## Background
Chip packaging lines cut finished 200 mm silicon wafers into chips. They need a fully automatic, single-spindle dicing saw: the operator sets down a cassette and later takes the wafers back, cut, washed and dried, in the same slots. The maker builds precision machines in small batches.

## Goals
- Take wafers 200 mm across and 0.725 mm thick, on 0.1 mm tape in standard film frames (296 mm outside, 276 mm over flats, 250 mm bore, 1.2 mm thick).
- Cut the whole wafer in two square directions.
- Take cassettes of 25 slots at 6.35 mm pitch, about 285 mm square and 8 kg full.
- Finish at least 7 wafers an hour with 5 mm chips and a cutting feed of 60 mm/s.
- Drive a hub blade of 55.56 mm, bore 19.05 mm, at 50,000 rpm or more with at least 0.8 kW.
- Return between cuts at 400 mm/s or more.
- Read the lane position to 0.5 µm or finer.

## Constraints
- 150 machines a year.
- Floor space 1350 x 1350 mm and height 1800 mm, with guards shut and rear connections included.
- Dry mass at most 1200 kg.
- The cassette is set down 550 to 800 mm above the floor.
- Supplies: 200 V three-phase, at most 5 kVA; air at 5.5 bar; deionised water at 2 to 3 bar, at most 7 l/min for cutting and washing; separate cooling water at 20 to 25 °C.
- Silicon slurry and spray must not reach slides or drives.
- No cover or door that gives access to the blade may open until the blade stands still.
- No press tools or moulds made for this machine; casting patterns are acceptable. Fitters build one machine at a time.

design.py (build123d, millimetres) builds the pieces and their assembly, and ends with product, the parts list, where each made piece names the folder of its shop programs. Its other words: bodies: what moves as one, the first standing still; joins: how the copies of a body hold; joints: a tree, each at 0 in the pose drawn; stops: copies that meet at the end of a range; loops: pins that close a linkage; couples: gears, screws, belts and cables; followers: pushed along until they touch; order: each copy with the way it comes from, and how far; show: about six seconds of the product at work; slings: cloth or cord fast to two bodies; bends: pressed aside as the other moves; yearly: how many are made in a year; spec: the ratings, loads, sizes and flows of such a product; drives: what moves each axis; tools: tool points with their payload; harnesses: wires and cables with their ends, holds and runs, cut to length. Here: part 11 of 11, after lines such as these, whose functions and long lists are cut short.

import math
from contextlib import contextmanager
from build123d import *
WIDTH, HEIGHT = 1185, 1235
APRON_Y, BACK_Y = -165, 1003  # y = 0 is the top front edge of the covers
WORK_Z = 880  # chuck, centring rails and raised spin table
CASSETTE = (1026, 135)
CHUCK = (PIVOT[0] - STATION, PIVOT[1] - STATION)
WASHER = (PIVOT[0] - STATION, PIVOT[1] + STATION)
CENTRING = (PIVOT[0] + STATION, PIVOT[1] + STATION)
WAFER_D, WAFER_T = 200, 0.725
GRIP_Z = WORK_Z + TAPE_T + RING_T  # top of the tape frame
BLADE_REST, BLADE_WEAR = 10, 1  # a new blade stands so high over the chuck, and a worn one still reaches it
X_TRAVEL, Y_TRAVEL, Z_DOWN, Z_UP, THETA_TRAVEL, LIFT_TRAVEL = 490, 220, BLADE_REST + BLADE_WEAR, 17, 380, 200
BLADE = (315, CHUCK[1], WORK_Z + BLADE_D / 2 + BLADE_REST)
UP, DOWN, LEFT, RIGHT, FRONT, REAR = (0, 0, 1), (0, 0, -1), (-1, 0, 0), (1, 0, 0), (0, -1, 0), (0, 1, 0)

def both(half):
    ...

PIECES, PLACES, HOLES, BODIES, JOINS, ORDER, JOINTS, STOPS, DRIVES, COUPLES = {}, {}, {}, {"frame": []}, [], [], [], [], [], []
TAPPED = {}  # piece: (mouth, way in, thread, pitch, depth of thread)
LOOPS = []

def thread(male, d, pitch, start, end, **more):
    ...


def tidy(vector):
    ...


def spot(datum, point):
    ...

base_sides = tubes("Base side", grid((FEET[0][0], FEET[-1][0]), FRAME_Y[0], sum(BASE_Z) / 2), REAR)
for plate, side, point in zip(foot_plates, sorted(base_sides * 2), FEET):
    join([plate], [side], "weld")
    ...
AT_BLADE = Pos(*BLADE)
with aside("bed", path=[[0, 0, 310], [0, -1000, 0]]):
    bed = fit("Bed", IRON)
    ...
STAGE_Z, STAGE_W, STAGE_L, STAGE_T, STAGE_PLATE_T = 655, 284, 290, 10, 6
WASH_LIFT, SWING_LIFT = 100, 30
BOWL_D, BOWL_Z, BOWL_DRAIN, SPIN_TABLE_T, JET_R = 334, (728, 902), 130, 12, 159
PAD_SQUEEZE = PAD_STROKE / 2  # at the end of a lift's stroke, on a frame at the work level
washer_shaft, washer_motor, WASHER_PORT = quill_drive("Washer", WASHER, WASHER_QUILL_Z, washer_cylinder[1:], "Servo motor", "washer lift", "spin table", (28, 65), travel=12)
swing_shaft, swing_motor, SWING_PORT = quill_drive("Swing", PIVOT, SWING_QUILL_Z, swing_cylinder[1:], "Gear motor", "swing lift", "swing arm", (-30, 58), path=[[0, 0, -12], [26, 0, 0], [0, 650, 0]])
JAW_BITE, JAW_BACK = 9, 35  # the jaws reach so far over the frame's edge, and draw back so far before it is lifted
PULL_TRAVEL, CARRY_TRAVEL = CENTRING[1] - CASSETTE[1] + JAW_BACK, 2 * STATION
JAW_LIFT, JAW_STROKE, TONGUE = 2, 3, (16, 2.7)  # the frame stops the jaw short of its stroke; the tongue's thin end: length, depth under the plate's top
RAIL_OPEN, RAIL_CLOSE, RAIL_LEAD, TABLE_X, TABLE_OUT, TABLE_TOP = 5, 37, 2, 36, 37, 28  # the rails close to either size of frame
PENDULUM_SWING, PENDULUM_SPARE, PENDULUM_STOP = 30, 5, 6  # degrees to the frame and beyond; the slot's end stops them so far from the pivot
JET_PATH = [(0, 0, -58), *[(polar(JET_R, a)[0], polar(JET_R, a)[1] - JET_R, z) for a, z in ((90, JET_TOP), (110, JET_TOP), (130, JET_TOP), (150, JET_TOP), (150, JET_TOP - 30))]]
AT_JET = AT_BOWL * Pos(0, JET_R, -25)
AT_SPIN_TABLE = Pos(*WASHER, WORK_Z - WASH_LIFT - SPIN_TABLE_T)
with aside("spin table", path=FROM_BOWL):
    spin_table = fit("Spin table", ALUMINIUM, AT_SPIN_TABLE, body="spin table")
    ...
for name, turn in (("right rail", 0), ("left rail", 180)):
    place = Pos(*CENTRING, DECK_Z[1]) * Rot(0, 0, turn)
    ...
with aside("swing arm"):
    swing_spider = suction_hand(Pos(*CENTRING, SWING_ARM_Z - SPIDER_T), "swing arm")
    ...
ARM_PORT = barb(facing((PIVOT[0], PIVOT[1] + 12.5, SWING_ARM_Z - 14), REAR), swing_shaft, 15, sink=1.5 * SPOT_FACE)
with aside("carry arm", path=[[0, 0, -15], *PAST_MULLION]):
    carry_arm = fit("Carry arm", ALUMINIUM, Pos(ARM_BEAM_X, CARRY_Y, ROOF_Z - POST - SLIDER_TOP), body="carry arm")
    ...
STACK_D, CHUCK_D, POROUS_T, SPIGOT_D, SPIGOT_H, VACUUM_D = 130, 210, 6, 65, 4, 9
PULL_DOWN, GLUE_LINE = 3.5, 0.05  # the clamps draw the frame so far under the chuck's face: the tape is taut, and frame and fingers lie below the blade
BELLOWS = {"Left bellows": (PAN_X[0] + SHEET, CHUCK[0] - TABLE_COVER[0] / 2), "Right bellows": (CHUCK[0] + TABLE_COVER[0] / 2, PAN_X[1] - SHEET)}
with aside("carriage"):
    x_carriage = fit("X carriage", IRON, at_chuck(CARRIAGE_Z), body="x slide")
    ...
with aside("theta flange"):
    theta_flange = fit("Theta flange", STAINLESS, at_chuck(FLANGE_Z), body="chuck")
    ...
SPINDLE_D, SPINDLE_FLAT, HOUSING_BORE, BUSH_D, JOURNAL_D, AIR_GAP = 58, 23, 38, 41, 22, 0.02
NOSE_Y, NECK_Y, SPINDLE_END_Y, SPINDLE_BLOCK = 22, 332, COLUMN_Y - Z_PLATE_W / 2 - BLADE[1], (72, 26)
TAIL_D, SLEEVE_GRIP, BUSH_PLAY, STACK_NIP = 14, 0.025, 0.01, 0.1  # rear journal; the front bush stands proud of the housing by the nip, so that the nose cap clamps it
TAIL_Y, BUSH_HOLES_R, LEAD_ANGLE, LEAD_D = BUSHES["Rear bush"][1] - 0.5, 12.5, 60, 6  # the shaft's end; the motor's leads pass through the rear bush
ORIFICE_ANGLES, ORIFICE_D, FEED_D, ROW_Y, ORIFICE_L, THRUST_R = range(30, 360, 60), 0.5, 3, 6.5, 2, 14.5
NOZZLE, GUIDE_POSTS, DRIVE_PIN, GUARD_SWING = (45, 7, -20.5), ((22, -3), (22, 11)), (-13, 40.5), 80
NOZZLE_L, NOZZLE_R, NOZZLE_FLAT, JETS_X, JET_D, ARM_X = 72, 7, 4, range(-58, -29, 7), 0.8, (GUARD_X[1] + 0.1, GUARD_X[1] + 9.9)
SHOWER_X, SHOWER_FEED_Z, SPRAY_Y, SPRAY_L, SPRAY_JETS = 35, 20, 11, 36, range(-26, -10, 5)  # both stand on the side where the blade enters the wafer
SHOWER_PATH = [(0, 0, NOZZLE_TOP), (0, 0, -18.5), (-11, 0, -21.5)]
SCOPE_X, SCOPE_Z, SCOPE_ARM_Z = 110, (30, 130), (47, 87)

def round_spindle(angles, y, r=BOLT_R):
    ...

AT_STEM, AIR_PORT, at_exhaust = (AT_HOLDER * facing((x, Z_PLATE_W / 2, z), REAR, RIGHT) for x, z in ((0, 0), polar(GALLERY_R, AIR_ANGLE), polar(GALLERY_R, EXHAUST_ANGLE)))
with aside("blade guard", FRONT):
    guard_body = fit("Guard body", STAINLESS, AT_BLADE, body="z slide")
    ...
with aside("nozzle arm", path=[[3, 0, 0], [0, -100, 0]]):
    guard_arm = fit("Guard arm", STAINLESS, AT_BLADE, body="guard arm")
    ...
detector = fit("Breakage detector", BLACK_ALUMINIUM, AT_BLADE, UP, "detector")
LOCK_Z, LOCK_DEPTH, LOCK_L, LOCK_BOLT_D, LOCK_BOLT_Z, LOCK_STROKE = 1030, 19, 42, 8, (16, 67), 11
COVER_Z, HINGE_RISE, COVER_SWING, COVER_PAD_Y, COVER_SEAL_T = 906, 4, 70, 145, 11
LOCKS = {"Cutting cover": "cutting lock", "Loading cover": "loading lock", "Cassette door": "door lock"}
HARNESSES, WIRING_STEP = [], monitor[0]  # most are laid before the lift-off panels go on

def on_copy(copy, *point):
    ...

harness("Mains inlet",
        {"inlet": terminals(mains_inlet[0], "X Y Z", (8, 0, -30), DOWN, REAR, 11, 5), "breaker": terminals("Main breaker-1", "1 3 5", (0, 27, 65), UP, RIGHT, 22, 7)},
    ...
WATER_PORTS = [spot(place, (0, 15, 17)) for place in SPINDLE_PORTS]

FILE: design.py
for name, holes in TAPPED.items():
    if "bought" in PIECES[name]:
        PIECES[name]["threads"] = PIECES[name].get("threads", []) + [thread(False, d, pitch, at, tidy(Vector(at) + Vector(way) * depth)) for at, way, d, pitch, depth in sorted(holes)]

UNDER_BLADE, CUT_DOWN, CLAMPS = BLADE[0] - CHUCK[0], 1 - BLADE_REST, [f"clamp {n}" for n in range(1, 5)]
product = {
    "name": "Fully automatic dicing saw, 200 mm",
    "yearly": 150,
    "pieces": PIECES, "bodies": BODIES, "joins": JOINS, "joints": JOINTS, "stops": STOPS, "loops": LOOPS, "couples": COUPLES, "drives": DRIVES, "order": ORDER,
    "followers": [{"joint": "detector", "between": detector + drive_pin, "toward": -1}],
    "bends": [latch_spring + guard_body],
    "slings": [[name + "-1", "frame", "x slide"] for name in BELLOWS],
    "tools": [
        {"on": "Chuck body-1", "at": [*CHUCK, WORK_Z], "payload_kg": 1},
        {"on": "Blade mount-1", "at": list(BLADE), "payload_kg": 0.02},
        {"on": "Cassette stage-1", "at": [*CASSETTE, STAGE_Z], "payload_kg": 8},  # a cassette with 25 framed wafers
        {"on": "Spin table-1", "at": [*WASHER, WORK_Z - WASH_LIFT], "payload_kg": 0.3},
        {"on": swing_spider[0], "at": [*CENTRING, GRIP_Z + SWING_LIFT], "payload_kg": 0.3},
        {"on": carry_spider[0], "at": [*WASHER, GRIP_Z + WASH_LIFT], "payload_kg": 0.3},
    ],
    # Supplies: 200 V three-phase 20 A from the mains inlet through the main breaker in the rear panel and the mains filter to the terminal strip, whose upper tier has 200 V and earth, its lower 100 V and 24 V.
    #   Inverter and servo amplifiers hang behind the contactor; transformer and power supply bypass it. 100 V: card cage, stepper drivers and monitor. 24 V 12 A: card cage, guard locks and fan.
    #   The strip's fuses: 10 A for the inverter, the transformer and the 100 V through the contactor, 8 A for the card cage's 24 V, 6.3 A for each servo amplifier, 4 A for power supply, card cage and each stepper driver, 2 A for the locks, 1 A for monitor and fan.
    #   Earth goes from the inlet to the earth bar, and from there to the frame, the strip and the panels.
    #   Air, 5.5 bar 250 l/min, goes through the filter set to valves and vacuum manifold, whose four ejectors blow into the tank; the filters drain there too.
    #   Cooling water, 2 l/min, passes flow meter 1 and the spindle; pure water goes through the water valves to the other flow meters.
    # Spindle motor, 200 V 3.5 A, and its thermistor: spindle inverter. Its bearings, 5 bar 85 l/min: filter set.
    #   When the contactor drops, the inverter lives on the rotor's energy and brakes it in 5 s into the braking resistor; the spin table's 550 J go into its amplifier's own.
    #   The standstill monitor reads the motor's voltage. Only at rest does it pass the card cage's release to the locks of covers and door, 24 V 0.25 A each.
    #   The four meters' flow switches, 24 V 10 mA each, stop the cut by the card cage.
    # X servo, 200 V 2.6 A: servo amplifier 1. Theta motor, 200 V 2.2 A: servo amplifier 2. Washer servo, 200 V 2.6 A: servo amplifier 3.
    # Steppers, 1.4 A: swing arm, elevator, Z and Y on stepper drivers 1 to 4; the brakes of elevator and Z take 24 V 0.3 A. Jet arm and both sliders, 24 V: card cage.
    # Card cage: camera, 12 V 0.2 A; ring light, 24 V 0.13 A; Y scale, 5 V 0.1 A; height sensing, 12 V 10 mA, by the brushes and the chuck's probe;
    #   breakage detector, 24 V 40 mA; cassette sensor and the limit sensors of X, Y, Z and elevator, each 24 V 10 mA; pressure switches, reed switches and leak band. It limits each sensor supply to 0.5 A.
    # Valves 1 to 9: frame clamps, washer lift, swing lift, jaw, both centring rails, carry lift, drying air, microscope's air. All valves together take 24 V 0.9 A from the valve board.
    # Ejectors 1 to 4: chuck, spin table, swing hand, carry hand. The first two draw water, and so stand on the tank; tubes join them to their stations on the manifold.
    # Flow meters 2 to 4: washing jet, 1 l/min; both blade coolers, 2 l/min; shower and wafer spray, 2.5 l/min.
    # The stop button and the five guard switches hold the interlock board's two relays, which feed the contactor's coil, 24 V 0.2 A.
    #   Three of its poles cut inverter and servo amplifiers, the fourth the stepper drivers, and its auxiliary contact the 24 V of jet arm and sliders.
    # Keypad, 5 V 10 mA: card cage. The pan drains through the tank, the bowl by its own hose; the mist duct and the exhaust hose go to the site's extraction.
    "harnesses": HARNESSES,
    "show": [
        {"move": dict.fromkeys(LOCKS.values(), LOCK_STROKE), "seconds": 0.1},
        {"move": {"cutting cover": COVER_SWING, "loading cover": COVER_SWING, "door": 100}, "seconds": 0.8},
        {"move": {"elevator axis": LIFT_TRAVEL, "push-pull": -PULL_TRAVEL, "x axis": UNDER_BLADE + SCOPE_X, "spindle": 720}, "seconds": 1},
        {"move": {"x axis": UNDER_BLADE + 100, "y axis": -40, "jaw": -JAW_LIFT, "spindle": 1080}, "seconds": 0.3},
        {"move": {"z axis": CUT_DOWN, "spindle": 1440}, "seconds": 0.2},
        {"move": {"x axis": UNDER_BLADE - 100, "push-pull": -JAW_BACK, "spindle": 2880}, "seconds": 0.9},
        {"move": {"z axis": Z_UP, "jaw": 0, "push-pull": 0, "right rail": RAIL_OPEN, "spindle": 3240}, "seconds": 0.3},
        {"move": {"x axis": UNDER_BLADE + 80, "y axis": 70, "theta axis": 90, "swing lift": -SWING_LIFT, "spindle": 4320}, "seconds": 0.7},
        {"move": {"z axis": CUT_DOWN, "swing lift": 0, "spindle": 4680}, "seconds": 0.3},
        {"move": {"x axis": UNDER_BLADE - 80, "spindle": 5760}, "seconds": 0.7},
        {"move": {"z axis": 0, "spindle": 6120}, "seconds": 0.2},
        {"move": {"x axis": 0, "y axis": 0, "theta axis": 0, "carry arm": -CARRY_TRAVEL}, "seconds": 0.8},
        {"move": {"carry lift": PAD_SQUEEZE - PULL_DOWN - WASH_LIFT, **dict.fromkeys(CLAMPS, 90)}, "seconds": 0.3},
        {"move": {"carry lift": 0, "washer lift": WASH_LIFT}, "seconds": 0.3},
        {"move": {"carry arm": 0}, "seconds": 0.4},
        {"move": {"washer lift": 0, "swing arm": 180}, "seconds": 0.7},
        {"move": {"swing lift": PAD_SQUEEZE - PULL_DOWN - SWING_LIFT}, "seconds": 0.2},
        {"move": {"swing lift": 0}, "seconds": 0.2},
        {"move": {"swing arm": 0}, "seconds": 0.5},
        {"move": {"carry lift": -WASH_LIFT, "spin table": 180, **dict.fromkeys(PENDULUMS, PENDULUM_SWING)}, "seconds": 0.3},
        {"move": {"spin table": 1080, "jet arm": 60}, "seconds": 0.5},
    ],
    "spec": {
        "size": [WIDTH, BACK_Y - APRON_Y, None],
        "grams": 1000000,
        "wafer": WAFER_D, "rpm": 50000, "volts": 200, "watts": 4000, "bar": 5.5,
        "mates": [
            ["Chuck body-1", "wafer chuck 200", [*CHUCK, WORK_Z], list(UP)],
            ["Blade mount-1", "blade spindle", list(BLADE), list(FRONT)],
            ["Hub blade-1", "hub blade"],
            ["Tape frame-1", "film frame 200"],
            ["Wafer-1", "wafer 200"],
        ],
        "wetted": ["Chuck body-1", "Porous plate-1", "Blade nozzle-1", "Front nozzle-1", "Shower nozzle-1", "Spray nozzle-1", "Splash liner-1", "Jet arm-1", "Water pan-1", "Bowl wall-1", "Bowl floor-1"],
        "meets": ["deionised water"],
        "flows": [
            {"of": "water", "bar": 3, "in": list(WATER_PORTS[0]), "out": list(WATER_PORTS[1]), "bore": 2.5},  # spindle cooling
            {"of": "air", "bar": 5, "in": list(spot(AIR_PORT, (0, 10, 17))), "out": list(spot(AT_BLADE, *round_spindle([ORIFICE_ANGLES[2]], NOSE_Y + ROW_Y, JOURNAL_D / 2 + 2 * ORIFICE_L))), "bore": 1},  # to the front journal's orifices
            {"of": "air", "bar": 5, "in": list(UNION_PORTS[1].position), "out": list(CLAMP_PORTS[2].position), "bore": 1.5},  # frame clamps
            {"of": "air", "bar": -0.7, "in": [*CHUCK, WORK_Z - POROUS_T - 1.5], "out": list(UNION_PORTS[0].position), "bore": 1.5},  # chuck vacuum
            *[{"of": "water", "bar": 2, "in": list(start.position), "out": list(spot(AT_BLADE, (NOZZLE[0] + JETS_X[0], y, NOZZLE[2]))), "bore": 1.5}
              for start, y in zip(NOZZLE_PORTS, both(-NOZZLE[1]))],
            *[{"of": "water", "bar": 2, "in": list(SHOWER_PORT.position), "out": list(end), "bore": 1.5}
              for end in (on_copy("Shower nozzle-1", *SHOWER_PATH[-1]), on_copy("Spray nozzle-1", SPRAY_JETS[0], 0, NOZZLE[2]))],
            {"of": "air", "bar": 0.2, "in": list(spot(AT_BLADE, (0, TAIL_Y + 2, -TAIL_D / 2 - 2.2))), "out": list(spot(at_exhaust, (0, 0, -10))), "bore": 1.5},  # the rear journal's exhaust
            {"of": "air", "bar": -0.7, "in": list(spot(AT_SPIN_TABLE, (0, 0, SPIN_TABLE_T - 3))), "out": list(WASHER_PORT.position), "bore": 1.5},  # spin table's vacuum
            {"of": "air", "bar": -0.7, "in": list(ARM_PORT.position), "out": list(SWING_PORT.position), "bore": 1.5},  # swing hand's vacuum
            {"of": "water", "bar": 2, "in": list(spot(AT_JET, (0, 0, JET_PATH[0][2] + 2))), "out": list(spot(AT_JET, JET_PATH[-1])), "bore": 3},  # washing jet
        ],
    },
}
